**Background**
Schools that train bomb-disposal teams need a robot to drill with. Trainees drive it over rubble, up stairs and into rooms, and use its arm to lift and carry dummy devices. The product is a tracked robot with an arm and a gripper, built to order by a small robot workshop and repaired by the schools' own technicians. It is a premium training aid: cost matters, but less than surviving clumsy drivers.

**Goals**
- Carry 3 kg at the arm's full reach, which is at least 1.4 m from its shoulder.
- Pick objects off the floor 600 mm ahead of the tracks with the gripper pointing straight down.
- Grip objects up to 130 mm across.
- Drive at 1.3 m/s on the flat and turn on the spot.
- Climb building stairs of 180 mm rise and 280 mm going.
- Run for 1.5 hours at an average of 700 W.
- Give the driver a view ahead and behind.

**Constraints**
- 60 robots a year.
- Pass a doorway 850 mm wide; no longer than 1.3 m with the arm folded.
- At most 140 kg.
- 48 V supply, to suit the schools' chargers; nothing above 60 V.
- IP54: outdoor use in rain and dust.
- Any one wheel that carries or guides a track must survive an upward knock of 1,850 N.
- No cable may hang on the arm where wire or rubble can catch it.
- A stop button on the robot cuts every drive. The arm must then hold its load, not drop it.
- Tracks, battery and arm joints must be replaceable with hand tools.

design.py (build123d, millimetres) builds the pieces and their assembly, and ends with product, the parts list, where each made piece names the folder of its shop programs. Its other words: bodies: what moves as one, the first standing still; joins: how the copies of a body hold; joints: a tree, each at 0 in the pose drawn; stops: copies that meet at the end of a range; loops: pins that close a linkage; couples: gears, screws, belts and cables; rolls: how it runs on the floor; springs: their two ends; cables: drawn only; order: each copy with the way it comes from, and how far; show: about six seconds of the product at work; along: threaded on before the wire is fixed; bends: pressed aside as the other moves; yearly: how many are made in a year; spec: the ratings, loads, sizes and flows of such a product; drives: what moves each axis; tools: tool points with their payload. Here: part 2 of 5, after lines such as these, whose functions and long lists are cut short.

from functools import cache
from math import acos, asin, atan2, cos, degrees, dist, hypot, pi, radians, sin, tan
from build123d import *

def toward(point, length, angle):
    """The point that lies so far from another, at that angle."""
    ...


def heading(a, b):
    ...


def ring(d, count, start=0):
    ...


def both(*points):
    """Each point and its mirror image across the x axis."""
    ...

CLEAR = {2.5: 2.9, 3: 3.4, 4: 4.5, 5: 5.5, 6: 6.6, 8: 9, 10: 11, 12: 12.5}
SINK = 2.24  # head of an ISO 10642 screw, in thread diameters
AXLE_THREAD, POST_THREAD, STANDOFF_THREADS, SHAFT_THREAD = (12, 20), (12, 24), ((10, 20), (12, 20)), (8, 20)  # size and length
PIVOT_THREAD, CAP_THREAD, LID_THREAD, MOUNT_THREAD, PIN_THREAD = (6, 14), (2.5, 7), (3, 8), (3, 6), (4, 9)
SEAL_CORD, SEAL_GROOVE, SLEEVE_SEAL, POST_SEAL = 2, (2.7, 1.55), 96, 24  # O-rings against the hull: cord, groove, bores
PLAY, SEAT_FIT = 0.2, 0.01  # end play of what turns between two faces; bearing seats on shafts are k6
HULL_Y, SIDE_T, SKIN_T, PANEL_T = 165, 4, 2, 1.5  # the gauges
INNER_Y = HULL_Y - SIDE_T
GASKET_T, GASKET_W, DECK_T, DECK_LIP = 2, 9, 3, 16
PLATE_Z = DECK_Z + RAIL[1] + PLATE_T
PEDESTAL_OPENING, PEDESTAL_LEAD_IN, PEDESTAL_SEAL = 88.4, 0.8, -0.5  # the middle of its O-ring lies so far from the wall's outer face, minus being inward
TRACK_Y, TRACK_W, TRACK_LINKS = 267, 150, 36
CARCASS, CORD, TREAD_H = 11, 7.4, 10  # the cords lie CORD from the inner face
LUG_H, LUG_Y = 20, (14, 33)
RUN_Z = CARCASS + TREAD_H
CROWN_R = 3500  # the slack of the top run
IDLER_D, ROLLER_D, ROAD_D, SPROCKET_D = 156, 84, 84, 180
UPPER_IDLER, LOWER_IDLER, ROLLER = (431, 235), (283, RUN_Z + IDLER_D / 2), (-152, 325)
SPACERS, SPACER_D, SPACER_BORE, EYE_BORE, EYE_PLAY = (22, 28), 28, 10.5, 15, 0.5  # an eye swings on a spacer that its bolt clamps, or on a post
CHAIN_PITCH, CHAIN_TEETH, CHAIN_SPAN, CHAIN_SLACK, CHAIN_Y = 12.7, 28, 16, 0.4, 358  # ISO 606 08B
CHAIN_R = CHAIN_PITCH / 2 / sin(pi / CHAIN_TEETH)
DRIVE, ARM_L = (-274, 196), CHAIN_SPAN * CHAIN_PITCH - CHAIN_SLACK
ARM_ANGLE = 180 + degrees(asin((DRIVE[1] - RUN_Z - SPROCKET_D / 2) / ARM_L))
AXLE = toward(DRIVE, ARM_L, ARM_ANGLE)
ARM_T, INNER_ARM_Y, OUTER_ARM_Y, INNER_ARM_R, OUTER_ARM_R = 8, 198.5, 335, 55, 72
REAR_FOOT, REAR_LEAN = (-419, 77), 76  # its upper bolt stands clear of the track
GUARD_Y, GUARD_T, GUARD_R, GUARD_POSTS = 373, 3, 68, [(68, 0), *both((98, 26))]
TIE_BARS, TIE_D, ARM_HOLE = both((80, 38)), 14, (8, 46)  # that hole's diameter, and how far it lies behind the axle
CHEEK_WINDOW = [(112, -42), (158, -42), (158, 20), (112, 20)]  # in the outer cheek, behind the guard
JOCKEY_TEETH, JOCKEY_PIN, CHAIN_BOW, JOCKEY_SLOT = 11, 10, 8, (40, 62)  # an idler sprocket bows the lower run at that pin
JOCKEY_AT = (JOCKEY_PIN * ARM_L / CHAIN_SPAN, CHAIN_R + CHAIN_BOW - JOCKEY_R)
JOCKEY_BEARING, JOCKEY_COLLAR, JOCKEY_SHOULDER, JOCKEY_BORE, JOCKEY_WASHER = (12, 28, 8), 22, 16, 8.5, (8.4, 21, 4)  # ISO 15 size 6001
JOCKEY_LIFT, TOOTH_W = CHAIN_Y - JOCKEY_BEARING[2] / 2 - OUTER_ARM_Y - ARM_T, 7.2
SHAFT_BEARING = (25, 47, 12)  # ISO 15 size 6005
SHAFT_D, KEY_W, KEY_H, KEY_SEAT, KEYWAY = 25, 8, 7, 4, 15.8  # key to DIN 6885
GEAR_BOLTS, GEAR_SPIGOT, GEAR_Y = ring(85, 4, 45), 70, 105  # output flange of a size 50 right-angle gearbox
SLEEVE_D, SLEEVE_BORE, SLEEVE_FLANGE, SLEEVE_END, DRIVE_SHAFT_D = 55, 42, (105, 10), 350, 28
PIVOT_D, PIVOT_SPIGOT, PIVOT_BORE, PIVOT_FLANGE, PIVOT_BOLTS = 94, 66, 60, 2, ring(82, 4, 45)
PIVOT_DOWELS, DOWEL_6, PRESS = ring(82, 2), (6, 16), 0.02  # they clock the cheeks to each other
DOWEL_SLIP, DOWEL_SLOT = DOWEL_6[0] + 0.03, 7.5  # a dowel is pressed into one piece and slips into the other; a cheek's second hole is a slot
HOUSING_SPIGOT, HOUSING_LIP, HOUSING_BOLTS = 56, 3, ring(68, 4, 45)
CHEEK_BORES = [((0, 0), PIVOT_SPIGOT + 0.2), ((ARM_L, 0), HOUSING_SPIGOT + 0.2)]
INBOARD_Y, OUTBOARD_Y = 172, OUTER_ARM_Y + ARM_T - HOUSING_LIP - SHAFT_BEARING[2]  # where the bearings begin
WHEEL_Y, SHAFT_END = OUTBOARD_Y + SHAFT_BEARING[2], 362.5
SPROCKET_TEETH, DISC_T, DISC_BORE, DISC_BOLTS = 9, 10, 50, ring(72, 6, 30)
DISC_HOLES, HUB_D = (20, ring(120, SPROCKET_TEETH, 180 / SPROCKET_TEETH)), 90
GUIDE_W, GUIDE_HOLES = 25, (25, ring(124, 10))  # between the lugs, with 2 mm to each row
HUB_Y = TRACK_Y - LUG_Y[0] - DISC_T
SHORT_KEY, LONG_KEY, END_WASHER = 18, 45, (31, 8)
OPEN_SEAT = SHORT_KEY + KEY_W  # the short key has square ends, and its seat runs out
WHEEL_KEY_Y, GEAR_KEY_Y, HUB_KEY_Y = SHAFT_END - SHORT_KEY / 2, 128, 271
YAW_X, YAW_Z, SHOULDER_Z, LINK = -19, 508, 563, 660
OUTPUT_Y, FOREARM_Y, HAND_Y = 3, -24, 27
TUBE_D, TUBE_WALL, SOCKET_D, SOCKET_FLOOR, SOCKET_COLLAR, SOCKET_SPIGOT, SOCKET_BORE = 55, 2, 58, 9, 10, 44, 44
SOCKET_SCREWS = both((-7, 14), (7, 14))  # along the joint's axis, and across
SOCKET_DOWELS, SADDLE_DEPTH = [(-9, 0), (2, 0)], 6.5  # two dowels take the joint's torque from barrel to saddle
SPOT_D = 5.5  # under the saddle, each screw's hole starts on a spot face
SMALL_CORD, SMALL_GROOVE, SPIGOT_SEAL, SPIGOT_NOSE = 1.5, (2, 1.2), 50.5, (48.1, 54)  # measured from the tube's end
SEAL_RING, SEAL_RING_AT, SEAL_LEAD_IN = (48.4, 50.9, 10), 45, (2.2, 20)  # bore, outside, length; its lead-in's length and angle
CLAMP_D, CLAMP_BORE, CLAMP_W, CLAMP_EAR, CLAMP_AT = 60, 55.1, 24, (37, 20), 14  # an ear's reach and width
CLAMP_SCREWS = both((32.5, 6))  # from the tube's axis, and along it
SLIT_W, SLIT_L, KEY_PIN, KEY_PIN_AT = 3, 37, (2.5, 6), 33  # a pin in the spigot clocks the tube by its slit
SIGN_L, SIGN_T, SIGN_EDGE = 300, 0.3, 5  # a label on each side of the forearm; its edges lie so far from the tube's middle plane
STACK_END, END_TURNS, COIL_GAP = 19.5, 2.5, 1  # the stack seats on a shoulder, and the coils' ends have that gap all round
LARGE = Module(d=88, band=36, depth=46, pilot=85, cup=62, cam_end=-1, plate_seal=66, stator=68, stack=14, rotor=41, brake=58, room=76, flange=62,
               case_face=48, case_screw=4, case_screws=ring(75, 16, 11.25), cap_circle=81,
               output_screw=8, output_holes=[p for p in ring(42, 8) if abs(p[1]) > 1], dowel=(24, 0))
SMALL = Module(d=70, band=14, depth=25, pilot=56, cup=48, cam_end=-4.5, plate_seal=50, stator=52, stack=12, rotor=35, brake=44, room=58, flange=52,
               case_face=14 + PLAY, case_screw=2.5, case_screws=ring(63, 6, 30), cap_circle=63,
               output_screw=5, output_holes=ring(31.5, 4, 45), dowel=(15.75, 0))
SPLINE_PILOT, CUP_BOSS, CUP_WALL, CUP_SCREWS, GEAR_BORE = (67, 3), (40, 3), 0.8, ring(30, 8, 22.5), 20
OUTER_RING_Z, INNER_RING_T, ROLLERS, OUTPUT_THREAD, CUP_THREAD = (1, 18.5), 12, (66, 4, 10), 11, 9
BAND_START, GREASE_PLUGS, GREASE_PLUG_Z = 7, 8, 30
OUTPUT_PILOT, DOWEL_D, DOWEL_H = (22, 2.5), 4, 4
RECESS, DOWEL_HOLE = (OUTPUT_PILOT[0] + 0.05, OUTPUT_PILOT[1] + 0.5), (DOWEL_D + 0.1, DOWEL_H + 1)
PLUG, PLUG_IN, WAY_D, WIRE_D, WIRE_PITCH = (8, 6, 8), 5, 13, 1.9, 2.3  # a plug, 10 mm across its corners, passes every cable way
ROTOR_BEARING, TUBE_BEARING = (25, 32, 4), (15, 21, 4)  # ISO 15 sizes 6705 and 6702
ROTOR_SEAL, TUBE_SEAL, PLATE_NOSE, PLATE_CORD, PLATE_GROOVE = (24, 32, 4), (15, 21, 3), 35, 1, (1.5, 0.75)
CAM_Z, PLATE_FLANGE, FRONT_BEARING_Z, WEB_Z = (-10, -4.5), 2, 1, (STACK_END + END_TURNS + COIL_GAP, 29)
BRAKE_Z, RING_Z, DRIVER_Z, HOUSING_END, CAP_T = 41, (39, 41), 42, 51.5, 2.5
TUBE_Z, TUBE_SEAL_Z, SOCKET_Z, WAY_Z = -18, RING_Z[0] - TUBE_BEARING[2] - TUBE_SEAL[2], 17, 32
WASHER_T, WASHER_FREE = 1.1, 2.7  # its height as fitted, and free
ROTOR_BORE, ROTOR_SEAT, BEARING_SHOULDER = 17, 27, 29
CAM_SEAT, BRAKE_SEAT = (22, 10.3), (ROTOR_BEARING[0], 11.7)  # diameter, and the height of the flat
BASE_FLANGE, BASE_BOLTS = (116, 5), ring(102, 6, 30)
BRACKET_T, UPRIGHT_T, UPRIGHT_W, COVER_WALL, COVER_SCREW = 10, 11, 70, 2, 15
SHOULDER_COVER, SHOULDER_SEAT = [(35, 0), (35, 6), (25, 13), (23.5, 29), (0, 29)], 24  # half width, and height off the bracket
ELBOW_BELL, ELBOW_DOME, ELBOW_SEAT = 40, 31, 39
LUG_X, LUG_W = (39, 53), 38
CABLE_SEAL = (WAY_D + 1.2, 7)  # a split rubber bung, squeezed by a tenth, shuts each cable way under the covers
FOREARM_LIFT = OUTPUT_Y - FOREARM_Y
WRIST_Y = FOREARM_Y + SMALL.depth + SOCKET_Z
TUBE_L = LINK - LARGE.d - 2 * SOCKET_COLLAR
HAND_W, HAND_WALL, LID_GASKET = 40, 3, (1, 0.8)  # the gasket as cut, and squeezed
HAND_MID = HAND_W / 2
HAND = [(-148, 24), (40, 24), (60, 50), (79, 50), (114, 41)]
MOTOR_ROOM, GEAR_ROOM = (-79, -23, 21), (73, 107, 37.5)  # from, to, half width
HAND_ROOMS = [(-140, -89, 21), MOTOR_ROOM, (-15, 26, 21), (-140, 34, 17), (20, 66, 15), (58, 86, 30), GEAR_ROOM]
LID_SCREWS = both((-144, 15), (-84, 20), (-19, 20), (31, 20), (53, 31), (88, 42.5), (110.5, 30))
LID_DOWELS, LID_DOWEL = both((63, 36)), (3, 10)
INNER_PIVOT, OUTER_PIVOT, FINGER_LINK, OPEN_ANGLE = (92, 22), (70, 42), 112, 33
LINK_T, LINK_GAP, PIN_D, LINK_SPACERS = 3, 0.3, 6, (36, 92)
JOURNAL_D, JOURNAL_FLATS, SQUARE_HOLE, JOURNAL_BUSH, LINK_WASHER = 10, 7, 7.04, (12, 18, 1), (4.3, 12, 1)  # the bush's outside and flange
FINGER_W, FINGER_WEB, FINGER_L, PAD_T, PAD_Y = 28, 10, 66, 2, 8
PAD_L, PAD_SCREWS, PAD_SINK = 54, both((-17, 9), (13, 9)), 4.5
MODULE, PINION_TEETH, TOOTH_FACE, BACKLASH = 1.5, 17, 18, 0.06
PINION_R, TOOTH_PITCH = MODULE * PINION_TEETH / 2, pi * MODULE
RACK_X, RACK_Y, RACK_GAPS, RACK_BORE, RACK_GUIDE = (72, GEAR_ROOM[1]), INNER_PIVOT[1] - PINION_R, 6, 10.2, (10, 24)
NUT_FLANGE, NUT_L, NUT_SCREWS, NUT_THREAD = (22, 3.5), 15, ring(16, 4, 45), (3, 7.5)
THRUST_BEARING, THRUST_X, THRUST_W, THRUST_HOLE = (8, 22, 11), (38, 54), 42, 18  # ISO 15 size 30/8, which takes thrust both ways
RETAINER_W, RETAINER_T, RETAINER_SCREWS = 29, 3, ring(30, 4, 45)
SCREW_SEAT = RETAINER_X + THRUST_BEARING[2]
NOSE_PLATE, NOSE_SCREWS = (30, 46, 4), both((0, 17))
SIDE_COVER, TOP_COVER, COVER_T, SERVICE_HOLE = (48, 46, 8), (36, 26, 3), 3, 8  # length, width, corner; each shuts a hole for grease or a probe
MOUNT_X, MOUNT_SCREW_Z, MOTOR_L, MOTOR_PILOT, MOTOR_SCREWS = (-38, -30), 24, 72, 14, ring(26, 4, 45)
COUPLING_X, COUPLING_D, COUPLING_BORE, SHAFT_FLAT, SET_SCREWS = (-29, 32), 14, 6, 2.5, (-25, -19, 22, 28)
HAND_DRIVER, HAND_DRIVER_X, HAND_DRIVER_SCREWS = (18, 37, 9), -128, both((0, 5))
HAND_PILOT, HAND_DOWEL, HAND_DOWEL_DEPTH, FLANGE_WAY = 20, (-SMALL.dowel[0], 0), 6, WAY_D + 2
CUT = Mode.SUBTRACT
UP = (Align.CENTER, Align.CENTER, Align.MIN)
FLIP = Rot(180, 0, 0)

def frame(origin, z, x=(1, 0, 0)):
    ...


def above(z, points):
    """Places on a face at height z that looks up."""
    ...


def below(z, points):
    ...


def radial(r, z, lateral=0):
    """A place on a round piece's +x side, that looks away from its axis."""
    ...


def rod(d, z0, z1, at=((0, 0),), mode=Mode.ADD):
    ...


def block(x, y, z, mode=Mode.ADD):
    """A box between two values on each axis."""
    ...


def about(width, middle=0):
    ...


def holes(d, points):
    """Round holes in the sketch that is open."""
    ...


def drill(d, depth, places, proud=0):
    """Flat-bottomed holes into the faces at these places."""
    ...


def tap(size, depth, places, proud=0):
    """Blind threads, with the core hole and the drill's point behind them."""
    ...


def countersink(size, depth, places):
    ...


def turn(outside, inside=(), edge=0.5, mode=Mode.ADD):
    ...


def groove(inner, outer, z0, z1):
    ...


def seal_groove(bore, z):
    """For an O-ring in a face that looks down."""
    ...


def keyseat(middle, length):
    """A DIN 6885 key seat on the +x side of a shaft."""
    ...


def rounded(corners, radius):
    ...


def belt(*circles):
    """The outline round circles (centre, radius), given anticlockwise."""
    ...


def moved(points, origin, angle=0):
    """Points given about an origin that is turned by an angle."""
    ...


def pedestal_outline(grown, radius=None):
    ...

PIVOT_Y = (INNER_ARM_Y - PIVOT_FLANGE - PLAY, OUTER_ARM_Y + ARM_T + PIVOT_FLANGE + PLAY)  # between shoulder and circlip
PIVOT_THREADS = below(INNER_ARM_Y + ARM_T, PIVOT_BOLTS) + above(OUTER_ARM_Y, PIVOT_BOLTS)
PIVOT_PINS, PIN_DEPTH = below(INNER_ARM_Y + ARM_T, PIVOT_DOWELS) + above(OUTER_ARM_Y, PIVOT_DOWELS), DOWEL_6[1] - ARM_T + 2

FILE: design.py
HOUSING_L = HOUSING_LIP + SHAFT_BEARING[2] + 2


@cache
def make_fixed_sleeve():
    start, seat, width = INNER_Y + 0.5, SHAFT_BEARING[1], SHAFT_BEARING[2]
    with BuildPart() as sleeve:
        turn([(GEAR_SPIGOT, start, HULL_Y), (SLEEVE_FLANGE[0], HULL_Y, HULL_Y + SLEEVE_FLANGE[1]), (62, HULL_Y, PIVOT_Y[0]), (SLEEVE_D - 0.05, HULL_Y, SLEEVE_END)],
             [(seat, start, INBOARD_Y + width), (SLEEVE_BORE, start, SLEEVE_END), (seat, OUTBOARD_Y - PLAY, SLEEVE_END)])
        groove(52, SLEEVE_D, PIVOT_Y[1], PIVOT_Y[1] + 2.15)  # DIN 471
        drill(CLEAR[8], SLEEVE_FLANGE[1], below(HULL_Y, GEAR_BOLTS))
        seal_groove(SLEEVE_SEAL, HULL_Y)
    return sleeve.part


@cache
def make_pivot_tube():
    start, end = INNER_ARM_Y + ARM_T, OUTER_ARM_Y
    with BuildPart() as tube:
        turn([(PIVOT_SPIGOT, INNER_ARM_Y, end + ARM_T), (PIVOT_D, start, start + 20), (PIVOT_D, end - 20, end)], [(PIVOT_BORE, INNER_ARM_Y, end + ARM_T)])
        tap(*PIVOT_THREAD, PIVOT_THREADS)
        drill(DOWEL_6[0] - PRESS, PIN_DEPTH, PIVOT_PINS)
    return tube.part


ARM_BOLTS, TIE_L = PIVOT_BOLTS + moved(HOUSING_BOLTS, (ARM_L, 0)) + TIE_BARS, OUTER_ARM_Y - INNER_ARM_Y - ARM_T


@cache
def make_tie_bar():
    with BuildPart() as bar:
        turn([(TIE_D, 0, TIE_L)])
        tap(*PIVOT_THREAD, below(0, [(0, 0)]) + above(TIE_L, [(0, 0)]))
    return bar.part


def arm_holes():
    for centre, d in CHEEK_BORES:
        holes(d, [centre])
    holes(CLEAR[6], ARM_BOLTS)
    holes(DOWEL_SLIP, PIVOT_DOWELS[:1])
    with Locations(PIVOT_DOWELS[1]):
        SlotOverall(DOWEL_SLOT, DOWEL_SLIP, mode=CUT)


ARM_EYE = toward((0, 0), dist(DRIVE, REAR_FOOT), heading(DRIVE, REAR_FOOT) - ARM_ANGLE)
ARM_HOLE_AT = toward((ARM_L, 0), ARM_HOLE[1], 180 - ARM_ANGLE)


@cache
def make_inner_arm_plate():
    with BuildPart() as plate:
        with BuildSketch():
            add(belt(((0, 0), INNER_ARM_R - 5), ((ARM_L, 0), INNER_ARM_R), (ARM_EYE, SPACER_D / 2 + 2)))
            arm_holes()
            holes(SPACER_BORE, [ARM_EYE])
            holes(ARM_HOLE[0], [ARM_HOLE_AT])
        extrude(amount=ARM_T)
    return plate.part


@cache
def make_outer_arm_plate():
    with BuildPart() as plate:
        with BuildSketch():
            add(belt(((0, 0), OUTER_ARM_R), ((ARM_L, 0), OUTER_ARM_R)))
            arm_holes()
            holes(6, GUARD_POSTS)
            add(rounded(CHEEK_WINDOW, 10), mode=CUT)
            with Locations((JOCKEY_AT[0], sum(JOCKEY_SLOT) / 2)):
                SlotCenterToCenter(JOCKEY_SLOT[1] - JOCKEY_SLOT[0], JOCKEY_BORE, rotation=90, mode=CUT)
        extrude(amount=ARM_T)
    return plate.part


@cache
def make_jockey_bush():
    """Its bolt clamps the bearing's inner ring against its shoulder. Set out along the slot, it takes up 7 mm of chain."""
    end = JOCKEY_LIFT + JOCKEY_BEARING[2] - 0.3
    with BuildPart() as bush:
        turn([(JOCKEY_COLLAR, 0, JOCKEY_LIFT - 2), (JOCKEY_SHOULDER, 0, JOCKEY_LIFT), (JOCKEY_BEARING[0] - 0.01, 0, end)], [(JOCKEY_BORE, 0, end)], 0.3)
    return bush.part


@cache
def make_chain_guard():
    with BuildPart() as guard:
        with BuildSketch():
            add(belt(((0, 0), GUARD_R), ((ARM_L, 0), GUARD_R)))
            holes(CLEAR[6], GUARD_POSTS)
        extrude(amount=GUARD_T)
    return guard.part


@cache
def make_bearing_housing():
    with BuildPart() as housing:
        turn([(HOUSING_SPIGOT, 0, ARM_T), (80, ARM_T, HOUSING_L)], [(43, 0, HOUSING_L), (SHAFT_BEARING[1] - 0.02, HOUSING_LIP, HOUSING_L)])
        drill(6, HOUSING_L - ARM_T, below(ARM_T, HOUSING_BOLTS))
    return housing.part


@cache
def make_drive_shaft():
    start = GEAR_KEY_Y - 28
    with BuildPart() as shaft:
        turn([(SHAFT_D + SEAT_FIT, start, SHAFT_END), (DRIVE_SHAFT_D, INBOARD_Y + SHAFT_BEARING[2], OUTBOARD_Y)])
        groove(23.9, DRIVE_SHAFT_D, INBOARD_Y - 1.3, INBOARD_Y)  # DIN 471
        keyseat(GEAR_KEY_Y, LONG_KEY)
        keyseat(WHEEL_KEY_Y, OPEN_SEAT)
        tap(*SHAFT_THREAD, above(SHAFT_END, [(0, 0)]))
    return shaft.part


AXLE_Y = INNER_ARM_Y + HOUSING_LIP


@cache
def make_sprocket_shaft():
    with BuildPart() as shaft:
        turn([(SHAFT_D, AXLE_Y + 0.5, SHAFT_END), (31, AXLE_Y + SHAFT_BEARING[2], HUB_Y)])
        keyseat(HUB_KEY_Y, LONG_KEY)
        keyseat(WHEEL_KEY_Y, OPEN_SEAT)
        tap(*SHAFT_THREAD, below(AXLE_Y + 0.5, [(0, 0)]) + above(SHAFT_END, [(0, 0)]))
    return shaft.part


@cache
def make_sprocket_hub():
    flange = about(2 * LUG_Y[0], TRACK_Y)
    with BuildPart() as hub:
        turn([(HUB_D, *flange), (DISC_BORE, HUB_Y, flange[1] + DISC_T + 4), (40, HUB_Y, OUTBOARD_Y - 2), (33, HUB_Y, OUTBOARD_Y)], [(SHAFT_D + 0.02, HUB_Y, OUTBOARD_Y)], 0.4)
        block((0, KEYWAY), about(KEY_W), (HUB_Y, OUTBOARD_Y), CUT)
        drill(8, 2 * LUG_Y[0], below(flange[0], DISC_BOLTS))
    return hub.part


@cache
def make_sprocket_disc():
    r = SPROCKET_D / 2
    with BuildPart() as disc:
        with BuildSketch() as plate:
            Circle(r)
            with PolarLocations(0, SPROCKET_TEETH):
                Polygon((r - LUG_H - 2, -8), (r - 13, -14.5), (r + 2, -19.5), (r + 2, 19.5), (r - 13, 14.5), (r - LUG_H - 2, 8), align=None, mode=CUT)
            fillet(plate.vertices(), 5)
            holes(DISC_BORE + 0.2, [(0, 0)])
            holes(CLEAR[8], DISC_BOLTS[::2])
            holes(*DISC_HOLES)
        extrude(amount=DISC_T)
    return disc.part


@cache
def make_sprocket_guide():
    """A ring on the hub, clamped between the discs: the track rides on it, and it runs between the two rows of lugs."""
    width = 2 * LUG_Y[0]
    with BuildPart() as guide:
        turn([(SPROCKET_D - 0.4, *about(GUIDE_W)), (SPROCKET_D - 2 * LUG_H - 4, *about(width))], [(HUB_D + 0.2, *about(width))], 1.2)
        rod(GUIDE_HOLES[0], *about(width), GUIDE_HOLES[1], CUT)
    return guide.part


@cache
def make_end_washer():
    d, t = END_WASHER
    with BuildPart() as washer:
        rod(d, 0, t)
        countersink(8, t, above(t, [(0, 0)]))
    return washer.part


def housing_body(m, start, end):
    """A joint's barrel: seats for gear and stator, a web with the rear bearing, and the room for brake and driver.

    The gear clamps the bearing plate on its shoulder, and stays clear of the barrel's end.
    """
    web, seat = [m.depth + z for z in WEB_Z], ROTOR_BEARING
    turn([(m.d, start, end)],
         [(m.pilot, start, m.depth + PLATE_FLANGE), (m.stator + 0.04, start, m.depth + STACK_END), (m.stator - 2 * COIL_GAP, start, web[0]),
          (seat[1], web[0], web[0] + seat[2] + WASHER_T), (BEARING_SHOULDER, *web), (m.room, web[1], end)], 0.4)
    tap(m.case_screw, case_thread(m), below(m.case_face, m.case_screws))
    if m is SMALL:
        drill(*DOWEL_HOLE, below(m.case_face, m.case_dowels))
    drill(2.5, web[1] - web[0], above(web[1], m.brake_screws))
    drill(3, web[1] - web[0], above(web[1], [m.lead_hole]))
    way = radial(m.d / 2, m.depth + WAY_Z)
    drill(WAY_D, way_depth(m), [way])
    with Locations(way * Pos(0, 0, -way_depth(m)) * FLIP):  # the drill's point runs into the web
        Cone(WAY_D / 2, 0, 0.3 * WAY_D, align=UP, mode=CUT)


def way_depth(m):
    return (m.d - m.room) / 2 + 2


SOCKET_THREAD, BASE_END = 17, YAW_Z - PLATE_Z  # the thread's depth is from the barrel's crown
BASE_SEAL_Z = LARGE.band + SEAL_GROOVE[0] / 2  # between band and housing, an O-ring seals in the pedestal's opening


def under_socket(m, points):
    return [radial(m.d / 2, m.depth + SOCKET_Z + z, y) for z, y in points]


def spot_depth(m):
    """From the barrel's crown to where a spot face is flat all round."""
    r, edge = m.d / 2, SOCKET_SCREWS[-1][1] + SPOT_D / 2
    return round(r - (r ** 2 - edge ** 2) ** 0.5 + 0.05, 1)


@cache
def make_housing(m):
    end = m.depth + HOUSING_END
    with BuildPart() as housing:
        housing_body(m, m.band + PLAY, end)
        tap(*CAP_THREAD, above(end, m.cap_screws))
        drill(SPOT_D, spot_depth(m), under_socket(m, SOCKET_SCREWS))
        tap(5, SOCKET_THREAD, under_socket(m, SOCKET_SCREWS))
        drill(DOWEL_SLIP, SADDLE_DEPTH, under_socket(m, SOCKET_DOWELS))
    return housing.part


@cache
def make_base_housing():
    with BuildPart() as housing:
        housing_body(LARGE, LARGE.band + SEAL_GROOVE[0], BASE_END)
        turn([(BASE_FLANGE[0], BASE_END - BASE_FLANGE[1], BASE_END)], [(LARGE.d - 2, 0, BASE_END)], 0)
        drill(CLEAR[6], BASE_FLANGE[1], above(BASE_END, BASE_BOLTS))
    return housing.part


GREASE_HOLES = [Rot(0, 0, 360 * k / GREASE_PLUGS) * radial(LARGE.d / 2, GREASE_PLUG_Z) for k in range(GREASE_PLUGS)]
BAND_WALL = (LARGE.d - SPLINE_PILOT[0]) / 2


@cache
def make_gear_band():
    """It centres the circular spline on the output bearing, and sets the cup's length between them."""
    with BuildPart() as band:
        turn([(LARGE.d, BAND_START, LARGE.band)], [(LARGE.pilot, BAND_START, OUTER_RING_Z[1]), (SPLINE_PILOT[0], BAND_START, LARGE.band)], 0.4)
        drill(CLEAR[LARGE.case_screw], LARGE.band, above(LARGE.band, LARGE.case_screws))
        drill(4, BAND_WALL + 1, GREASE_HOLES)
    return band.part


@cache
def make_bearing_plate(m):
    """Its nose takes the rotor's lip seal."""
    start, end = -ROTOR_SEAL[2], FRONT_BEARING_Z + ROTOR_BEARING[2]
    with BuildPart() as plate:
        turn([(PLATE_NOSE, start, 0), (m.pilot - 0.04, 0, PLATE_FLANGE), (m.rotor, 0, end)],
             [(ROTOR_SEAL[1], start, 0), (BEARING_SHOULDER, 0, end), (ROTOR_BEARING[1], FRONT_BEARING_Z, end)], 0.3)
        groove(m.plate_seal, m.plate_seal + 2 * PLATE_GROOVE[0], 0, PLATE_GROOVE[1])
        if m is LARGE:
            drill(CLEAR[m.case_screw], PLATE_FLANGE, below(0, m.case_screws))
    return plate.part


CAP_SPIGOT, CAP_GROOVE = 5, (-3.6, -1.6)


@cache
def make_cap(m):
    with BuildPart() as cap:
        turn([(m.d, 0, CAP_T), (m.room - 0.1, -CAP_SPIGOT, 0)], [(m.room - 7, -CAP_SPIGOT, 0)], 0.4)
        groove(m.room - 2.4, m.room, *CAP_GROOVE)
        countersink(2.5, CAP_T, above(CAP_T, m.cap_screws))
    return cap.part


@cache
def make_rotor_shaft():
    d, start, end = ROTOR_BEARING[0], CAM_Z[0], RING_Z[1]
    with BuildPart() as shaft:
        turn([(CAM_SEAT[0], start, end), (ROTOR_SEAL[0], CAM_Z[1], end), (d + SEAT_FIT, FRONT_BEARING_Z, end),
              (ROTOR_SEAT, FRONT_BEARING_Z + ROTOR_BEARING[2], WEB_Z[0]), (ROTOR_SEAT + 2, STACK_END, STACK_END + 1.2)],
             [(ROTOR_BORE, start, end), (TUBE_BEARING[1] - 0.01, TUBE_SEAL_Z, end)], 0.3)
        for (_, flat), span in ((CAM_SEAT, CAM_Z), (BRAKE_SEAT, (WEB_Z[1], end))):  # flats drive the wave generator and the brake's hub
            block((flat, d), about(d), span, CUT)
    return shaft.part


@cache
def make_cable_tube(m):
    """It turns with the output. In a large joint its head centres both cup and bracket on the output bearing."""
    face, end = -m.depth, RING_Z[1]
    start = face - OUTPUT_PILOT[1] if m is LARGE else TUBE_Z
    head = [(OUTPUT_PILOT[0], start, face), (GEAR_BORE + PRESS, face, face + INNER_RING_T + CUP_BOSS[1])] if m is LARGE else []
    with BuildPart() as tube:
        turn([*head, (TUBE_BEARING[0] - 0.02, start, end)], [(WAY_D, start, end)], 0.3)
    return tube.part


# ================================================================ arm links
HEAD_ROOM = (13.5, 5)  # counterbore for a low M8 head, DIN 7984


def dowel_place(m):
    return m.dowel[0], -m.dowel[1]


def output_holes(m, at, thickness, sunk=0):
    """What a piece needs that bolts to a joint's output: recess, cable way, dowel hole and screw holes. z of the place points away from the joint."""
    def near(points):
        return [at * place for place in below(0, points)]

    drill(*RECESS, near([(0, 0)]))
    drill(WAY_D, thickness, near([(0, 0)]))
    drill(*DOWEL_HOLE, near([dowel_place(m)]))
    drill(CLEAR[m.output_screw], thickness, near(m.output_holes))
    if sunk:
        drill(HEAD_ROOM[0], sunk, [at * place for place in above(thickness, m.output_holes)])


RISE = SHOULDER_Z - YAW_Z
UPRIGHT = frame((0, OUTPUT_Y, RISE), (0, -1, 0), (0, 0, 1))
CHANNEL, CHANNEL_Z, WAY_TOP = (15, 8), (18, 30), 28  # the cables' way out of the foot, and their seal's way in: width and depth, and its ends' centres


def upright_outline():
    with BuildSketch() as outline:
        with Locations((0, RISE)):
            Circle(LARGE.d / 2)
        Rectangle(UPRIGHT_W, RISE, align=(Align.CENTER, Align.MIN))
        Rectangle(2 * LARGE.d, BRACKET_T, align=(Align.CENTER, Align.MIN))
        fillet([v for v in outline.vertices() if abs(v.X) < UPRIGHT_W / 2 + 1 and v.Y > 1], 6.5)
    return outline.sketch


def channel_outline():
    with BuildSketch() as outline:
        with Locations((0, sum(CHANNEL_Z) / 2)):
            SlotCenterToCenter(CHANNEL_Z[1] - CHANNEL_Z[0], CHANNEL[0], rotation=90)
    return outline.sketch


@cache
def make_shoulder_bracket():
    face = OUTPUT_Y - UPRIGHT_T
    with BuildPart() as bracket:
        extrude(Plane.XZ.offset(-OUTPUT_Y) * upright_outline(), UPRIGHT_T)
        block(about(3 * LARGE.d), about(LARGE.d), (0, BRACKET_T), CUT)
        rod(LARGE.d, 0, BRACKET_T)
        output_holes(LARGE, Location(), BRACKET_T, HEAD_ROOM[1])
        output_holes(LARGE, UPRIGHT, UPRIGHT_T, HEAD_ROOM[1])
        rod(WAY_D, 0, WAY_TOP, mode=CUT)
        extrude(Plane.XZ.offset(-face) * channel_outline(), -CHANNEL[1], mode=CUT)
        drill(4, UPRIGHT_T, [UPRIGHT * Pos(COVER_SCREW, 0, UPRIGHT_T)])
    return bracket.part


def cover_boss(x, seat, top, outside):
    """The post that takes a cover's screw."""
    rod(10, 0, top, [(x, 0)])
    add(outside, mode=Mode.INTERSECT)
    rod(CLEAR[4], 0, top, [(x, 0)], CUT)
    rod(8, seat, top, [(x, 0)], CUT)


@cache
def make_shoulder_cover():
    """An arch about the shoulder's axis; its x points up."""
    def arch(wall):
        points = [(max(r - wall, 0), z - wall if z else -wall) for r, z in SHOULDER_COVER]
        with BuildSketch(Plane.YZ) as half:
            Polygon((0, -wall), *points, align=None)
            for corner, radius in zip(points[1:4], (8 - wall, 6 + wall, 6 - wall)):
                fillet(half.vertices().sort_by_distance((*corner, 0))[0], radius)
        crown = revolve(half.sketch, Axis.Z, -180, mode=Mode.PRIVATE)
        legs = extrude(half.sketch + mirror(half.sketch, Plane.XZ, mode=Mode.PRIVATE), RISE - BRACKET_T - 0.3 + wall, dir=(-1, 0, 0), mode=Mode.PRIVATE)
        return crown + legs

    with BuildPart() as cover:
        add(arch(0))
        add(arch(COVER_WALL), mode=CUT)
        cover_boss(COVER_SCREW, SHOULDER_SEAT, SHOULDER_COVER[-1][1], arch(0))
    return cover.part


LUG_TOP = FOREARM_LIFT + 13
LUG_FACE = frame((LUG_X[1], 0, FOREARM_LIFT), (1, 0, 0), (0, 0, 1))


def elbow_outline():
    with BuildSketch() as outline:
        Circle(LARGE.d / 2)
        Rectangle(LUG_X[1], SOCKET_D, align=(Align.MIN, Align.CENTER))
        fillet([v for v in outline.vertices() if abs(v.Y) > 1 and v.X < LUG_X[1] - 1], 9)
    return outline.sketch

@cache
def make_elbow_bracket():
    with BuildPart() as bracket:
        extrude(elbow_outline(), BRACKET_T)
        block(LUG_X, about(LUG_W), (0, LUG_TOP))
        output_holes(LARGE, Location(), BRACKET_T, HEAD_ROOM[1])
        drill(5, LUG_X[1] - LUG_X[0], [LUG_FACE * at for at in above(0, SOCKET_SCREWS)])
        drill(WAY_D, LUG_X[1] - LUG_X[0], [LUG_FACE])
        drill(4, BRACKET_T, above(BRACKET_T, [(-COVER_SCREW, 0)]))
    return bracket.part


@cache
def make_elbow_cover():
    """A bell about the elbow's axis that runs out into the forearm."""
    axis, end = FOREARM_LIFT - BRACKET_T, LUG_X[1] - 0.3

    def bell(wall):
        r = ELBOW_DOME - wall
        with BuildSketch(Plane.XZ) as half:
            with BuildLine():
                dome = CenterArc((0, axis), r, 20, 70)
                flare = TangentArc(dome @ 0, (ELBOW_BELL - wall, 0), tangent=-(dome % 0))
                Polyline(flare @ 1, (0, 0), dome @ 1)
            make_face()
        with BuildSketch(Plane.YZ) as neck:
            with Locations((0, axis)):
                Circle(SOCKET_D / 2 - wall)
            Rectangle(SOCKET_D - 2 * wall, axis, align=(Align.CENTER, Align.MIN))
            split(bisect_by=Plane.XZ, keep=Keep.BOTTOM)
        return revolve(half.sketch, Axis.Z, mode=Mode.PRIVATE) + extrude(neck.sketch, end - wall, dir=(1, 0, 0), mode=Mode.PRIVATE)

    with BuildPart() as cover:
        add(bell(0))
        add(bell(COVER_WALL), mode=CUT)
        block((LUG_X[0] - 0.3, end), about(LUG_W + 0.6), (0, LUG_TOP - BRACKET_T + 0.3), CUT)
        cover_boss(-COVER_SCREW, ELBOW_SEAT, axis + ELBOW_DOME, bell(0))
    return cover.part


SPIGOT_D, SPIGOT_GROOVE, KEY_PIN_HOLE = TUBE_D - 2 * TUBE_WALL - 0.25, SEAL_RING[0] - 2 * SMALL_GROOVE[1], KEY_PIN[0] - PRESS


def key_pin_place(angle):
    return Rot(0, 0, angle) * radial(SPIGOT_D / 2, SOCKET_COLLAR + KEY_PIN_AT)


def socket_skirt(m):
    return round(0.8 * (m.d / 2 - (m.d ** 2 - SOCKET_D ** 2) ** 0.5 / 2)) if m else 0


def socket_way(m):
    """The place of the cables' hole in a socket's floor."""
    return (WAY_Z - SOCKET_Z if m else 0), 0


@cache
def make_socket(m, slit):
    """A tube's end: x lies along the joint's axis. It saddles the housing m, or sits flat; the tube's slit lies at that angle."""
    end, skirt = SOCKET_COLLAR + SPIGOT_NOSE[1], socket_skirt(m)
    with BuildPart() as socket:
        turn([(SOCKET_D, -skirt, SOCKET_COLLAR), (SPIGOT_D, 0, SOCKET_COLLAR + SOCKET_SPIGOT), (SPIGOT_NOSE[0], 0, end)], [(SOCKET_BORE, SOCKET_FLOOR, end)])
        groove(SPIGOT_GROOVE, TUBE_D, *about(SMALL_GROOVE[0], SOCKET_COLLAR + SPIGOT_SEAL))
        if m:
            with Locations((0, 0, -m.d / 2)):
                Cylinder(m.d / 2, m.d, rotation=(0, 90, 0), mode=CUT)
            drill(DOWEL_6[0] - PRESS, end, above(SOCKET_FLOOR, SOCKET_DOWELS))
        drill(CLEAR[5], end, above(SOCKET_FLOOR, SOCKET_SCREWS))
        drill(WAY_D, end, above(SOCKET_FLOOR, [socket_way(m)]))
        drill(KEY_PIN_HOLE, KEY_PIN[1], [key_pin_place(slit)])
    return socket.part


@cache
def make_tube(far_slit):
    """Its near end is slit on the +x side, its far end at that angle."""
    with BuildPart() as tube:
        turn([(TUBE_D, 0, TUBE_L)], [(TUBE_D - 2 * TUBE_WALL, 0, TUBE_L)], 0)
        with BuildSketch(Plane.YZ, Plane.YZ.rotated((0, 0, far_slit)).shift_origin((0, 0, TUBE_L))):
            SlotOverall(2 * SLIT_L, SLIT_W, rotation=90)
        extrude(amount=TUBE_D, mode=CUT)
    return tube.part


@cache
def make_seal_ring():
    (bore, outside, length), (lead, angle) = SEAL_RING, SEAL_LEAD_IN
    with BuildPart() as seat:
        turn([(outside, 0, length)], [(bore, 0, length)], 0)
        Cone(bore / 2 + lead * tan(radians(angle)), bore / 2, lead, align=UP, mode=CUT)
    return seat.part


CLAMP_HOLES, CLAMP_SPOT = [frame((x, CLAMP_EAR[1] / 2, z), (0, 1, 0)) for x, z in CLAMP_SCREWS], (7.5, 4)


def clamp_outline():
    with BuildSketch() as outline:
        Circle(CLAMP_D / 2)
        Rectangle(*CLAMP_EAR, align=(Align.MIN, Align.CENTER))
        fillet([v for v in outline.vertices() if 0 < v.X < CLAMP_D / 2], 4.5)
        fillet(outline.vertices().group_by(Axis.X)[-1], 1)
    return outline.sketch


@cache
def make_tube_clamp():
    """A slit collar that draws the tube's end onto its spigot."""
    with BuildPart() as clamp:
        extrude(clamp_outline(), CLAMP_W / 2, both=True)
        rod(CLAMP_BORE, *about(CLAMP_W), mode=CUT)
        block((0, CLAMP_D), about(SLIT_W), about(CLAMP_W), CUT)
        drill(CLAMP_SPOT[0], 0, CLAMP_HOLES, CLAMP_SPOT[1])
        drill(CLEAR[4], CLAMP_EAR[1] / 2, CLAMP_HOLES)
        drill(4, CLAMP_D / 2, CLAMP_HOLES)
    return clamp.part


# ================================================================ gripper
FLANGE_T = HAND_Y - WRIST_Y
LID_Z = HAND_W - HAND_WALL
BODY_H = LID_Z - LID_GASKET[1]


@cache
def make_tool_flange():
    with BuildPart() as flange:
        turn([(SMALL.d - 2, 0, 4), (46, 0, FLANGE_T), (HAND_PILOT, 0, FLANGE_T + 2)], [(FLANGE_WAY, 0, FLANGE_T + 2)])
        output_holes(SMALL, Location(), FLANGE_T + 2)
        drill(DOWEL_D - PRESS, HAND_DOWEL_DEPTH, above(FLANGE_T, [HAND_DOWEL]))
    return flange.part


def hand_outline():
    with BuildSketch() as outline:
        Polygon(*[(x, -y) for x, y in HAND], *HAND[::-1], align=None)
        fillet([v for v in outline.vertices() if v.X != HAND[1][0]], 5)
        fillet([v for v in outline.vertices() if v.X == HAND[1][0]], 9)
    return outline.sketch


def thrust_outline(play=0):
    with BuildSketch() as plan:
        with Locations((sum(THRUST_X) / 2, 0)):
            SlotOverall(THRUST_W - play, THRUST_X[1] - THRUST_X[0] - play, rotation=90)
    return plan.sketch


def hand_room():
    """One hollow from driver to nose; it narrows round the lid's screws, and the thrust block is let into its sides."""
    with BuildSketch() as plan:
        for start, end, half in HAND_ROOMS:
            with Locations(((start + end) / 2, 0)):
                RectangleRounded(end - start, 2 * half, 6.5)
        add(thrust_outline())
    return plan.sketch


def along_screw(x):
    """A place on the lead screw's axis that looks forward; its x is the gripper's z."""
    return frame((x, 0, HAND_MID), (1, 0, 0), (0, 0, 1))


NOSE_X = HAND[-1][0]
NOSE, NOSE_WALL = along_screw(NOSE_X), NOSE_X - GEAR_ROOM[1]
HAND_DRIVER_HOLES = moved(HAND_DRIVER_SCREWS, (HAND_DRIVER_X, 0))
MOUNT_SCREWS = [frame((sum(MOUNT_X) / 2, side * HAND[0][1], MOUNT_SCREW_Z), (0, side, 0)) for side in (-1, 1)]
HAND_COVERS = {"Gripper side cover": (SIDE_COVER, Pos(54, 0) * FLIP), "Gripper top cover": (TOP_COVER, frame((-114, HAND[0][1], BODY_H / 2), (0, 1, 0)))}


def cover_screws(size):
    return ring(size[0] - 10, 2)


COVER_TAPS = [at * p for size, at in HAND_COVERS.values() for p in above(0, cover_screws(size))]
SERVICE_HOLES = [at * Pos(SERVICE_HOLE / 2, 0) for _, at in HAND_COVERS.values()]


@cache
def make_gripper_cover(size):
    with BuildPart() as cover:
        with BuildSketch() as plate:
            Rectangle(*size[:2])
            chamfer(plate.vertices(), size[2])
        extrude(amount=COVER_T)
        countersink(3, COVER_T, above(COVER_T, cover_screws(size)))
    return cover.part


@cache
def make_gripper_body():
    with BuildPart() as body:
        extrude(hand_outline(), BODY_H)
        extrude(Pos(0, 0, HAND_WALL) * hand_room(), BODY_H, mode=CUT)
        drill(RACK_GUIDE[0] - PRESS, NOSE_WALL, [NOSE])
        drill(3, NOSE_WALL, [NOSE * at for at in above(0, NOSE_SCREWS)])
        rod(PIN_D, 0, BODY_H, both(OUTER_PIVOT), CUT)
        for d, points in ((HAND_PILOT + 0.05, [(0, 0)]), (CLEAR[5], SMALL.output_holes), (DOWEL_HOLE[0], [HAND_DOWEL]), (2.5, HAND_DRIVER_HOLES), (JOURNAL_BUSH[0], both(INNER_PIVOT))):
            rod(d, 0, HAND_WALL, points, CUT)
        tap(*LID_THREAD, above(BODY_H, LID_SCREWS))
        drill(LID_DOWEL[0] - PRESS, LID_DOWEL[1] - HAND_WALL, above(BODY_H, LID_DOWELS))
        countersink(3, HAND_WALL, MOUNT_SCREWS)
        drill(3, HAND_WALL, COVER_TAPS)
        drill(SERVICE_HOLE, HAND_WALL, SERVICE_HOLES)
    return body.part


@cache
def make_lid_gasket():
    with BuildPart() as gasket:
        with BuildSketch():
            add(hand_outline())
            add(hand_room(), mode=CUT)
            holes(CLEAR[3], LID_SCREWS + LID_DOWELS)
            holes(CLEAR[PIN_D], both(OUTER_PIVOT))
        extrude(amount=LID_GASKET[0])
    return gasket.part


@cache
def make_gripper_lid():
    """Two dowels set it, since it carries one journal of each pinion."""
    with BuildPart() as lid:
        extrude(hand_outline(), HAND_WALL)
        for d, points in ((JOURNAL_BUSH[0], both(INNER_PIVOT)), (CLEAR[PIN_D], both(OUTER_PIVOT)), (LID_DOWEL[0], LID_DOWELS)):
            rod(d, 0, HAND_WALL, points, CUT)
        countersink(3, HAND_WALL, above(HAND_WALL, LID_SCREWS))
    return lid.part


@cache
def make_nose_plate():
    """It covers the rack's guide pin."""
    with BuildPart() as plate:
        with BuildSketch():
            RectangleRounded(*NOSE_PLATE[:2], 4)
            holes(CLEAR[3], NOSE_SCREWS)
        extrude(amount=NOSE_PLATE[2])
    return plate.part


THRUST_FACE, THRUST_TOP = along_screw(THRUST_X[0]) * FLIP, LID_Z - 0.1


@cache
def make_thrust_block():
    with BuildPart() as thrust:
        extrude(Pos(0, 0, HAND_WALL) * thrust_outline(0.06), THRUST_TOP - HAND_WALL)
        drill(THRUST_HOLE, THRUST_X[1] - THRUST_X[0], [THRUST_FACE])
        drill(THRUST_BEARING[1], SCREW_SEAT - THRUST_X[0], [THRUST_FACE])
        tap(*LID_THREAD, [THRUST_FACE * at for at in above(0, RETAINER_SCREWS)])
    return thrust.part


@cache
def make_bearing_retainer():
    with BuildPart() as retainer:
        with BuildSketch():
            RectangleRounded(RETAINER_W, RETAINER_W, 3)
            holes(THRUST_HOLE, [(0, 0)])
            holes(CLEAR[3], RETAINER_SCREWS)
        extrude(amount=RETAINER_T)
    return retainer.part


MOUNT_T, MOUNT_W, MOUNT_H = MOUNT_X[1] - MOUNT_X[0], 2 * MOTOR_ROOM[2] - 0.1, LID_Z - HAND_WALL - 1
MOUNT_TAPS = [frame((MOUNT_SCREW_Z - HAND_MID, side * MOUNT_W / 2, MOUNT_T / 2), (0, side, 0)) for side in (-1, 1)]


@cache
def make_motor_mount():
    with BuildPart() as mount:
        with BuildSketch():
            Rectangle(MOUNT_H, MOUNT_W)
            with Locations((MOUNT_H / 2, MOUNT_W / 2)):
                RectangleRounded(8, 26, 2, mode=CUT)  # open to the lid: the lead is laid in, and lifts out
            holes(MOTOR_PILOT, [(0, 0)])
            holes(CLEAR[3], MOTOR_SCREWS)
        extrude(amount=MOUNT_T)
        tap(*MOUNT_THREAD, MOUNT_TAPS)
    return mount.part


@cache
def make_coupling():
    with BuildPart() as coupling:
        turn([(COUPLING_D, *COUPLING_X)], [(COUPLING_BORE, *COUPLING_X)])
        drill(4, COUPLING_D / 2, [radial(COUPLING_D / 2, z) for z in SET_SCREWS])
    return coupling.part


FLANK, DEDENDUM = tan(radians(20)), 1.25 * MODULE
RACK_L, RACK_TIP = RACK_X[1] - RACK_X[0], RACK_Y + MODULE


@cache
def make_rack():
    """z runs along it from the nut's face; it ends in the middle of a gap."""
    root, middle = RACK_Y - DEDENDUM, TOOTH_PITCH / 4 + BACKLASH / 2
    foot, mouth = middle - DEDENDUM * FLANK, middle + MODULE * FLANK
    with BuildPart() as rack:
        block(about(TOOTH_FACE), about(2 * RACK_TIP), (0, RACK_L))
        with BuildSketch(Plane.YZ):
            with Locations(*[(0, RACK_L - k * TOOTH_PITCH) for k in range(RACK_GAPS)]):
                Polygon((root, -foot), (RACK_TIP, -mouth), (RACK_TIP, mouth), (root, foot), align=None)
            mirror(about=Plane.YZ)
        extrude(amount=TOOTH_FACE, both=True, mode=CUT)
        rod(RACK_BORE, 0, RACK_L, mode=CUT)
        tap(*NUT_THREAD, below(0, NUT_SCREWS))
    return rack.part


def pinion_teeth():
    """Involute teeth; one points along x."""
    pressure = radians(20)
    base, root, tip = PINION_R * cos(pressure), PINION_R - DEDENDUM, PINION_R + MODULE

    def half_angle(r):
        roll = acos(min(base / r, 1))
        return degrees((TOOTH_PITCH / 2 - BACKLASH) / 2 / PINION_R + FLANK - pressure - tan(roll) + roll)

    with BuildSketch() as teeth:
        with BuildLine():
            for k in range(PINION_TEETH):
                middle, step = 360 * k / PINION_TEETH, 360 / PINION_TEETH
                flanks = [[toward((0, 0), r, middle + side * half_angle(r)) for r in (root, base, PINION_R + 0.2, tip)] for side in (-1, 1)]
                for foot, *curve in flanks:
                    Line(foot, curve[0])
                    ThreePointArc(*curve)
                Line(flanks[0][-1], flanks[1][-1])
                Line(flanks[1][0], toward((0, 0), root, middle + step - half_angle(root)))
        make_face()
    return teeth.sketch


LINK_Z, PINION_SHOULDER = (-LINK_GAP - LINK_T, HAND_W + LINK_GAP), HAND_MID + LINK_GAP
# So far a pinion's first tooth is ahead of its link, for the teeth to fall into the rack's gaps.
PINION_PHASE = (270 + degrees((RACK_X[1] - INNER_PIVOT[0]) / PINION_R) - OPEN_ANGLE) % (360 / PINION_TEETH)


@cache
def make_pinion():
    """Pinion and shaft in one, about its middle; the squares at its ends carry the inner links."""
    end = PINION_SHOULDER + LINK_T - 0.2
    with BuildPart() as pinion:
        turn([(JOURNAL_D - 0.02, -end, end), (15, *about(HAND_W - 2 * (HAND_WALL + JOURNAL_BUSH[2] + PLAY)))], edge=0.3)
        extrude(pinion_teeth(), TOOTH_FACE / 2, both=True)
        with BuildSketch(Plane.XY.offset(PINION_SHOULDER), Plane.XY.offset(-PINION_SHOULDER - LINK_T)):
            Circle(JOURNAL_D)
            Rectangle(JOURNAL_FLATS, JOURNAL_FLATS, rotation=-PINION_PHASE, mode=CUT)
        extrude(amount=LINK_T, mode=CUT)
        tap(*PIN_THREAD, below(-end, [(0, 0)]) + above(end, [(0, 0)]))
    return pinion.part


@cache
def make_inner_link():
    with BuildPart() as link:
        with BuildSketch():
            add(belt(((0, 0), 9), ((FINGER_LINK, 0), 5.5)))
            Rectangle(SQUARE_HOLE, SQUARE_HOLE, mode=CUT)
            holes(4.2, [(x, 0) for x in (*LINK_SPACERS, FINGER_LINK)])
        extrude(amount=LINK_T)
    return link.part


@cache
def make_outer_link():
    with BuildPart() as link:
        with BuildSketch():
            add(belt(((0, 0), 5.5), ((FINGER_LINK, 0), 5.5)))
            holes(4.2, [(0, 0), (FINGER_LINK, 0)])
        extrude(amount=LINK_T)
    return link.part


@cache
def make_link_pin():
    with BuildPart() as pin:
        turn([(PIN_D - 0.05, -LINK_GAP, LINK_Z[1])], edge=0.2)
        tap(*PIN_THREAD, below(-LINK_GAP, [(0, 0)]) + above(LINK_Z[1], [(0, 0)]))
    return pin.part


KNUCKLE = (OUTER_PIVOT[0] - INNER_PIVOT[0], OUTER_PIVOT[1] - INNER_PIVOT[1])
FINGER_R = PAD_Y - PAD_T
FINGER_BLADE = [((0, 0), FINGER_R), ((FINGER_L - 2, 2 - FINGER_R), 2)]
PAD_FACE = frame((FINGER_L - 2 - PAD_L / 2, -FINGER_R, 0), (0, -1, 0))
PAD_HOLES = [PAD_FACE * at for at in above(0, PAD_SCREWS)]


@cache
def make_finger():
    """About its inner pin and its middle plane; it grips toward -y."""
    with BuildPart() as finger:
        extrude(belt(*FINGER_BLADE), FINGER_W / 2, both=True)
        extrude(belt(*FINGER_BLADE, (KNUCKLE, FINGER_R)), FINGER_WEB / 2, both=True)
        rod(2 * FINGER_R, *about(HAND_W), [(0, 0), KNUCKLE])
        rod(PIN_D, *about(HAND_W), [(0, 0), KNUCKLE], CUT)
        with Locations(*PAD_HOLES):
            CounterSinkHole(1.5, PAD_SINK / 2, 2 * FINGER_R, 90)
    return finger.part


@cache
def make_finger_pad():
    with BuildPart() as pad:
        with BuildSketch():
            RectangleRounded(PAD_L, FINGER_W, 2)
            holes(5, PAD_SCREWS)
        extrude(amount=PAD_T)
    return pad.part


# ================================================================ standard parts
HEADS = {2.5: (4.5, 2), 3: (5.5, 2.5), 4: (7, 3), 5: (8.5, 4), 6: (10, 5), 8: (13, 6), 10: (16, 8), 12: (18, 10)}  # ISO 4762: head, key
LOW_HEADS = {8: (13, 5, 5)}  # DIN 7984: head, height, key
BUTTONS = {3: (5.7, 1.65, 2), 4: (7.6, 2.2, 2.5), 6: (10.5, 3.3, 4)}  # ISO 7380: head, height, key
NUTS = {6: (10, 5.2, 7), 8: (13, 6.8, 9.2), 10: (16, 8.4, 11.4), 12: (18, 10.8, 14.4), 22: (30, 5, 5)}  # across flats, height, height with insert
BLIND_NUTS = {10: (18, 25, 21)}  # outside, height, thread
SEAL_WASHERS = {"M4": (4.5, 7, 1), "M8": (8.7, 14, 1), "G1/4": (13.7, 20.6, GASKET_T)}  # steel rings with a rubber lip


def hexagon(flats, z0, z1, mode=Mode.ADD):
    with BuildSketch(Plane.XY.offset(z0)) as shape:
        RegularPolygon(flats / 2, 6, major_radius=False)
    extrude(shape.sketch, z1 - z0, mode=mode)


@cache
def make_cap_screw(d, length):
    head, key = HEADS[d]
    with BuildPart() as screw:
        turn([(d, -length, 0), (head, 0, d)], edge=0)
        chamfer(screw.edges().group_by(Axis.Z)[-1], d / 10)
        hexagon(key, 0.45 * d, d, CUT)
    return screw.part


@cache
def make_low_screw(d, length):
    head, height, key = LOW_HEADS[d]
    with BuildPart() as screw:
        turn([(d, -length, 0), (head, 0, height)], edge=0)
        hexagon(key, 0.25 * height, height, CUT)
    return screw.part


@cache
def make_button_screw(d, length):
    head, height, key = BUTTONS[d]
    with BuildPart() as screw:
        with BuildSketch(Plane.XZ):
            with BuildLine():
                Polyline((0.21 * head, height), (0, height), (0, -length), (d / 2, -length), (d / 2, 0), (head / 2, 0), (head / 2, 0.15 * height))
                RadiusArc((0.21 * head, height), (head / 2, 0.15 * height), 0.6 * head)
            make_face()
        revolve(axis=Axis.Z)
        hexagon(key, 0.35 * height, height, CUT)
    return screw.part


@cache
def make_sunk_screw(d, length):
    height = (SINK - 1) * d / 2
    with BuildPart() as screw:
        rod(d, -length, -height)
        with Locations((0, 0, -height)):
            Cone(d / 2, SINK * d / 2, height, align=UP)
        hexagon(0.62 * d, -0.7 * height, 0, CUT)
    return screw.part


@cache
def make_hex_bolt(d, length):
    with BuildPart() as bolt:
        rod(d, -length, 0)
        hexagon(NUTS[d][0], 0, {8: 5.3, 10: 6.4, 12: 7.5}[d])
    return bolt.part


@cache
def make_set_screw(d, length):
    with BuildPart() as screw:
        turn([(d, -length, 0)], edge=0.45)
        hexagon(d / 2, -0.4 * length, 0, CUT)
    return screw.part


@cache
def make_nut(d, height=0, insert=False):
    flats, usual, tall = NUTS[d]
    with BuildPart() as nut:
        hexagon(flats, 0, height or usual)
        if insert:
            rod(0.9 * flats, 0, tall)
        rod(d, 0, tall, mode=CUT)
    return nut.part


@cache
def make_blind_nut(d):
    outside, height, depth = BLIND_NUTS[d]
    with BuildPart() as nut:
        turn([(outside, 0, height)], [(d, 0, depth)], 0)
    return nut.part


@cache
def make_ring(bore, outside, height):
    with BuildPart() as plain:
        turn([(outside, 0, height)], [(bore, 0, height)], 0)
    return plain.part


@cache
def make_pin(d, length):
    with BuildPart() as pin:
        rod(d, 0, length)
    return pin.part


@cache
def make_threaded_rod(d, length):
    with BuildPart() as studding:
        rod(d, -length, 0)
    return studding.part


@cache
def make_spacer_stud(d, length, size):
    """A male-female pillar: its stud points down."""
    with BuildPart() as pillar:
        if size == 6:
            hexagon(d, 0, length)
        else:
            rod(d, 0, length)
        rod(size, -8, 0)
        rod(size, length - 2 * size, length, mode=CUT)
    return pillar.part


@cache
def make_bearing_ring(size, outer):
    bore, outside, width = size
    race, balls, seal = [bore + share * (outside - bore) for share in (0.32, 0.55, 0.7)]
    with BuildPart() as bearing:
        if outer:
            turn([(outside, 0, width)], [(race + 0.4, 0, width), (balls + 0.4, *about(width / 3 + 0.2, width / 2))], 0)
        else:  # its balls are drawn as one rib
            turn([(race, 0, width), (balls, *about(width / 3, width / 2))], [(bore, 0, width)], 0)
        for z in (0, width - 0.3) if outer else ():  # the seals lie below its faces
            rod(seal, z, z + 0.3, mode=CUT)
        chamfer(bearing.edges().filter_by(GeomType.CIRCLE).group_by(SortBy.RADIUS)[-1 if outer else 0], 0.3)
    return bearing.part


@cache
def make_circlip(bore, outside, height):
    with BuildPart() as clip:
        turn([(outside, 0, height)], [(bore, 0, height)], 0)
        block((0, outside), about(bore / 6), (0, height), CUT)
    return clip.part


@cache
def make_bush(bore, wall, length, flange):
    """Its flange lies on z = 0."""
    with BuildPart() as bush:
        turn([(bore + 2 * wall + 0.08, -length, 0), (flange[0], 0, flange[1])], [(bore + 0.04, -length, flange[1])], 0)
    return bush.part


@cache
def make_key(length, square=False):
    with BuildPart() as key:
        with BuildSketch(Plane.YZ.offset(SHAFT_D / 2 - KEY_SEAT)):
            if square:
                Rectangle(KEY_W, length)
            else:
                SlotOverall(length, KEY_W, rotation=90)
        extrude(amount=KEY_H)
    return key.part


@cache
def make_lip_seal(shaft, seat, width):
    """Its back lies on z = 0."""
    with BuildPart() as seal:
        turn([(seat + 0.2, 0, width)], [(shaft - 0.2, 0, width), (shaft + 0.4, 0, width / 2)], 0)
        groove(shaft + (seat - shaft) / 4, seat - (seat - shaft) / 4, width / 3, width)
    return seal.part


@cache
def make_o_ring(bore, cord=SMALL_CORD):
    with BuildPart() as o_ring:
        Torus((bore + cord) / 2, cord / 2)
    return o_ring.part


@cache
def make_pedestal_o_ring():
    path = pedestal_outline(PEDESTAL_SEAL).face().outer_wire()
    with BuildPart() as o_ring:
        with BuildSketch(Plane(path @ 0, z_dir=path % 0)):
            Circle(SEAL_CORD / 2)
        sweep(path=path)
    return o_ring.part


@cache
def make_cable_bush():
    """Its collar is caught between the wrist's pilot and the flange."""
    length = FLANGE_T + 2 - RECESS[1]
    with BuildPart() as bush:
        turn([(FLANGE_WAY + 0.08, 0, length), (FLANGE_WAY + 4, -0.4, 0)], [(WAY_D, -0.4, length)], 0)
    return bush.part


@cache
def make_cable_seal():
    with BuildPart() as seal:
        turn([(CABLE_SEAL[0], 0, CABLE_SEAL[1])], edge=1)
        rod(WIRE_D, 0, CABLE_SEAL[1], [(0, k * WIRE_PITCH) for k in (-1, 0, 1)], CUT)
    return seal.part


@cache
def make_warning_sign():
    """A label about the tube's axis, on its +x side."""
    with BuildPart() as label:
        turn([(TUBE_D + 0.04 + 2 * SIGN_T, *about(SIGN_L))], [(TUBE_D + 0.04, *about(SIGN_L))], 0)
        block((-TUBE_D, SIGN_EDGE), about(2 * TUBE_D), about(SIGN_L), CUT)
    return label.part


# ================================================================ bought units
def track_line(grown):
    """The track's inner face, or a line so far outside it, anticlockwise from under the sprocket."""
    circles = [(AXLE, SPROCKET_D / 2), (LOWER_IDLER, IDLER_D / 2), (UPPER_IDLER, IDLER_D / 2), (ROLLER, ROLLER_D / 2)]
    normals = [heading(a, b) - degrees(acos((r - s) / dist(a, b))) for (a, r), (b, s) in zip(circles, [*circles[1:], circles[0]])]
    near, far, span = CROWN_R - IDLER_D / 2, CROWN_R - ROLLER_D / 2, dist(UPPER_IDLER, ROLLER)
    crown = toward(UPPER_IDLER, near, heading(UPPER_IDLER, ROLLER) + degrees(acos((near ** 2 + span ** 2 - far ** 2) / (2 * near * span))))
    rise, fall = heading(crown, UPPER_IDLER), heading(crown, ROLLER)
    arcs = [(*circles[1], normals[0], normals[1]), (*circles[2], normals[1], rise), (crown, CROWN_R, rise, fall), (*circles[3], fall, normals[3]), (*circles[0], normals[3], normals[0])]
    edges, at = [], toward(AXLE, SPROCKET_D / 2 + grown, normals[0])
    for centre, r, start, end in arcs:
        points = [toward(centre, r + grown, start + k * ((end - start) % 360) / 2) for k in range(3)]
        if dist(at, points[0]) > 0.01:
            edges.append(Edge.make_line(at, points[0]))
        edges.append(Edge.make_three_point_arc(*points))
        at = points[2]
    return Wire(edges)


@cache
def make_track():
    half = TRACK_W / 2
    with BuildPart() as pitch:
        for lead, span in ((0, (-half, -14)), (0, (14, half)), (9, (-20, 20))):
            with BuildSketch(Plane.XY.offset(span[0])):
                with Locations((lead, -CARCASS)):
                    Polygon((-11, 3), (-6, -TREAD_H), (6, -TREAD_H), (11, 3), align=None)
            extrude(amount=span[1] - span[0])
        with BuildSketch(Plane.YZ):
            for side in (-1, 1):
                Polygon((-CARCASS - 2, side * half), (-RUN_Z, side * half), (-RUN_Z, side * (half - 20)), align=None)
        extrude(amount=30, both=True, mode=CUT)
        for z in (-LUG_Y[1], LUG_Y[0] + 0.5):
            with BuildSketch(Plane.XY.offset(z)):
                Polygon((-14, -5), (14, -5), (6, LUG_H), (-6, LUG_H), align=None)
            extrude(amount=LUG_Y[1] - LUG_Y[0] - 0.5)
    cords = track_line(CORD)
    places = [frame(cords @ (k / TRACK_LINKS), (0, 0, 1), cords % (k / TRACK_LINKS)) * Pos(0, CORD) for k in range(TRACK_LINKS)]
    ribs = Face(track_line(CARCASS + 1), [track_line(CARCASS - 1)])
    with BuildPart() as track:
        extrude(Face(track_line(CARCASS), [track_line(0)]), half, both=True)
        for z in (-58, -42, -26, 26, 42, 58):
            extrude(ribs.moved(Pos(0, 0, z)), 1.25, both=True, mode=CUT)
        with Locations(*places):
            add(pitch.part)
    return track.part


def chain_pins():
    half = [(k * ARM_L / CHAIN_SPAN, -CHAIN_R) for k in range(CHAIN_SPAN)]
    half += [toward((ARM_L, 0), CHAIN_R, 360 * k / CHAIN_TEETH - 90) for k in range(CHAIN_TEETH // 2)]
    bow = [CHAIN_BOW * max(0, min(k / (CHAIN_SPAN - JOCKEY_PIN), (CHAIN_SPAN - k) / JOCKEY_PIN)) for k in range(len(half))]
    return half + [(ARM_L - x, out_by - y) for (x, y), out_by in zip(half, bow)]


@cache
def make_chain():
    pins = chain_pins()
    links = list(zip(pins, [*pins[1:], pins[0]]))
    with BuildPart() as chain:
        for first, faces, height in ((0, (3.9, 5.5), 11.8), (1, (5.5, 7.1), 10.8)):
            with BuildSketch() as plates:
                for a, b in links[first::2]:
                    with Locations(((a[0] + b[0]) / 2, (a[1] + b[1]) / 2)):
                        SlotCenterToCenter(CHAIN_PITCH, height, rotation=heading(a, b))
            for z in (faces[0], -faces[1]):
                extrude(plates.sketch.moved(Pos(0, 0, z)), faces[1] - faces[0], mode=Mode.ADD)
        rod(8.5, -3.9, 3.9, pins)
    return chain.part
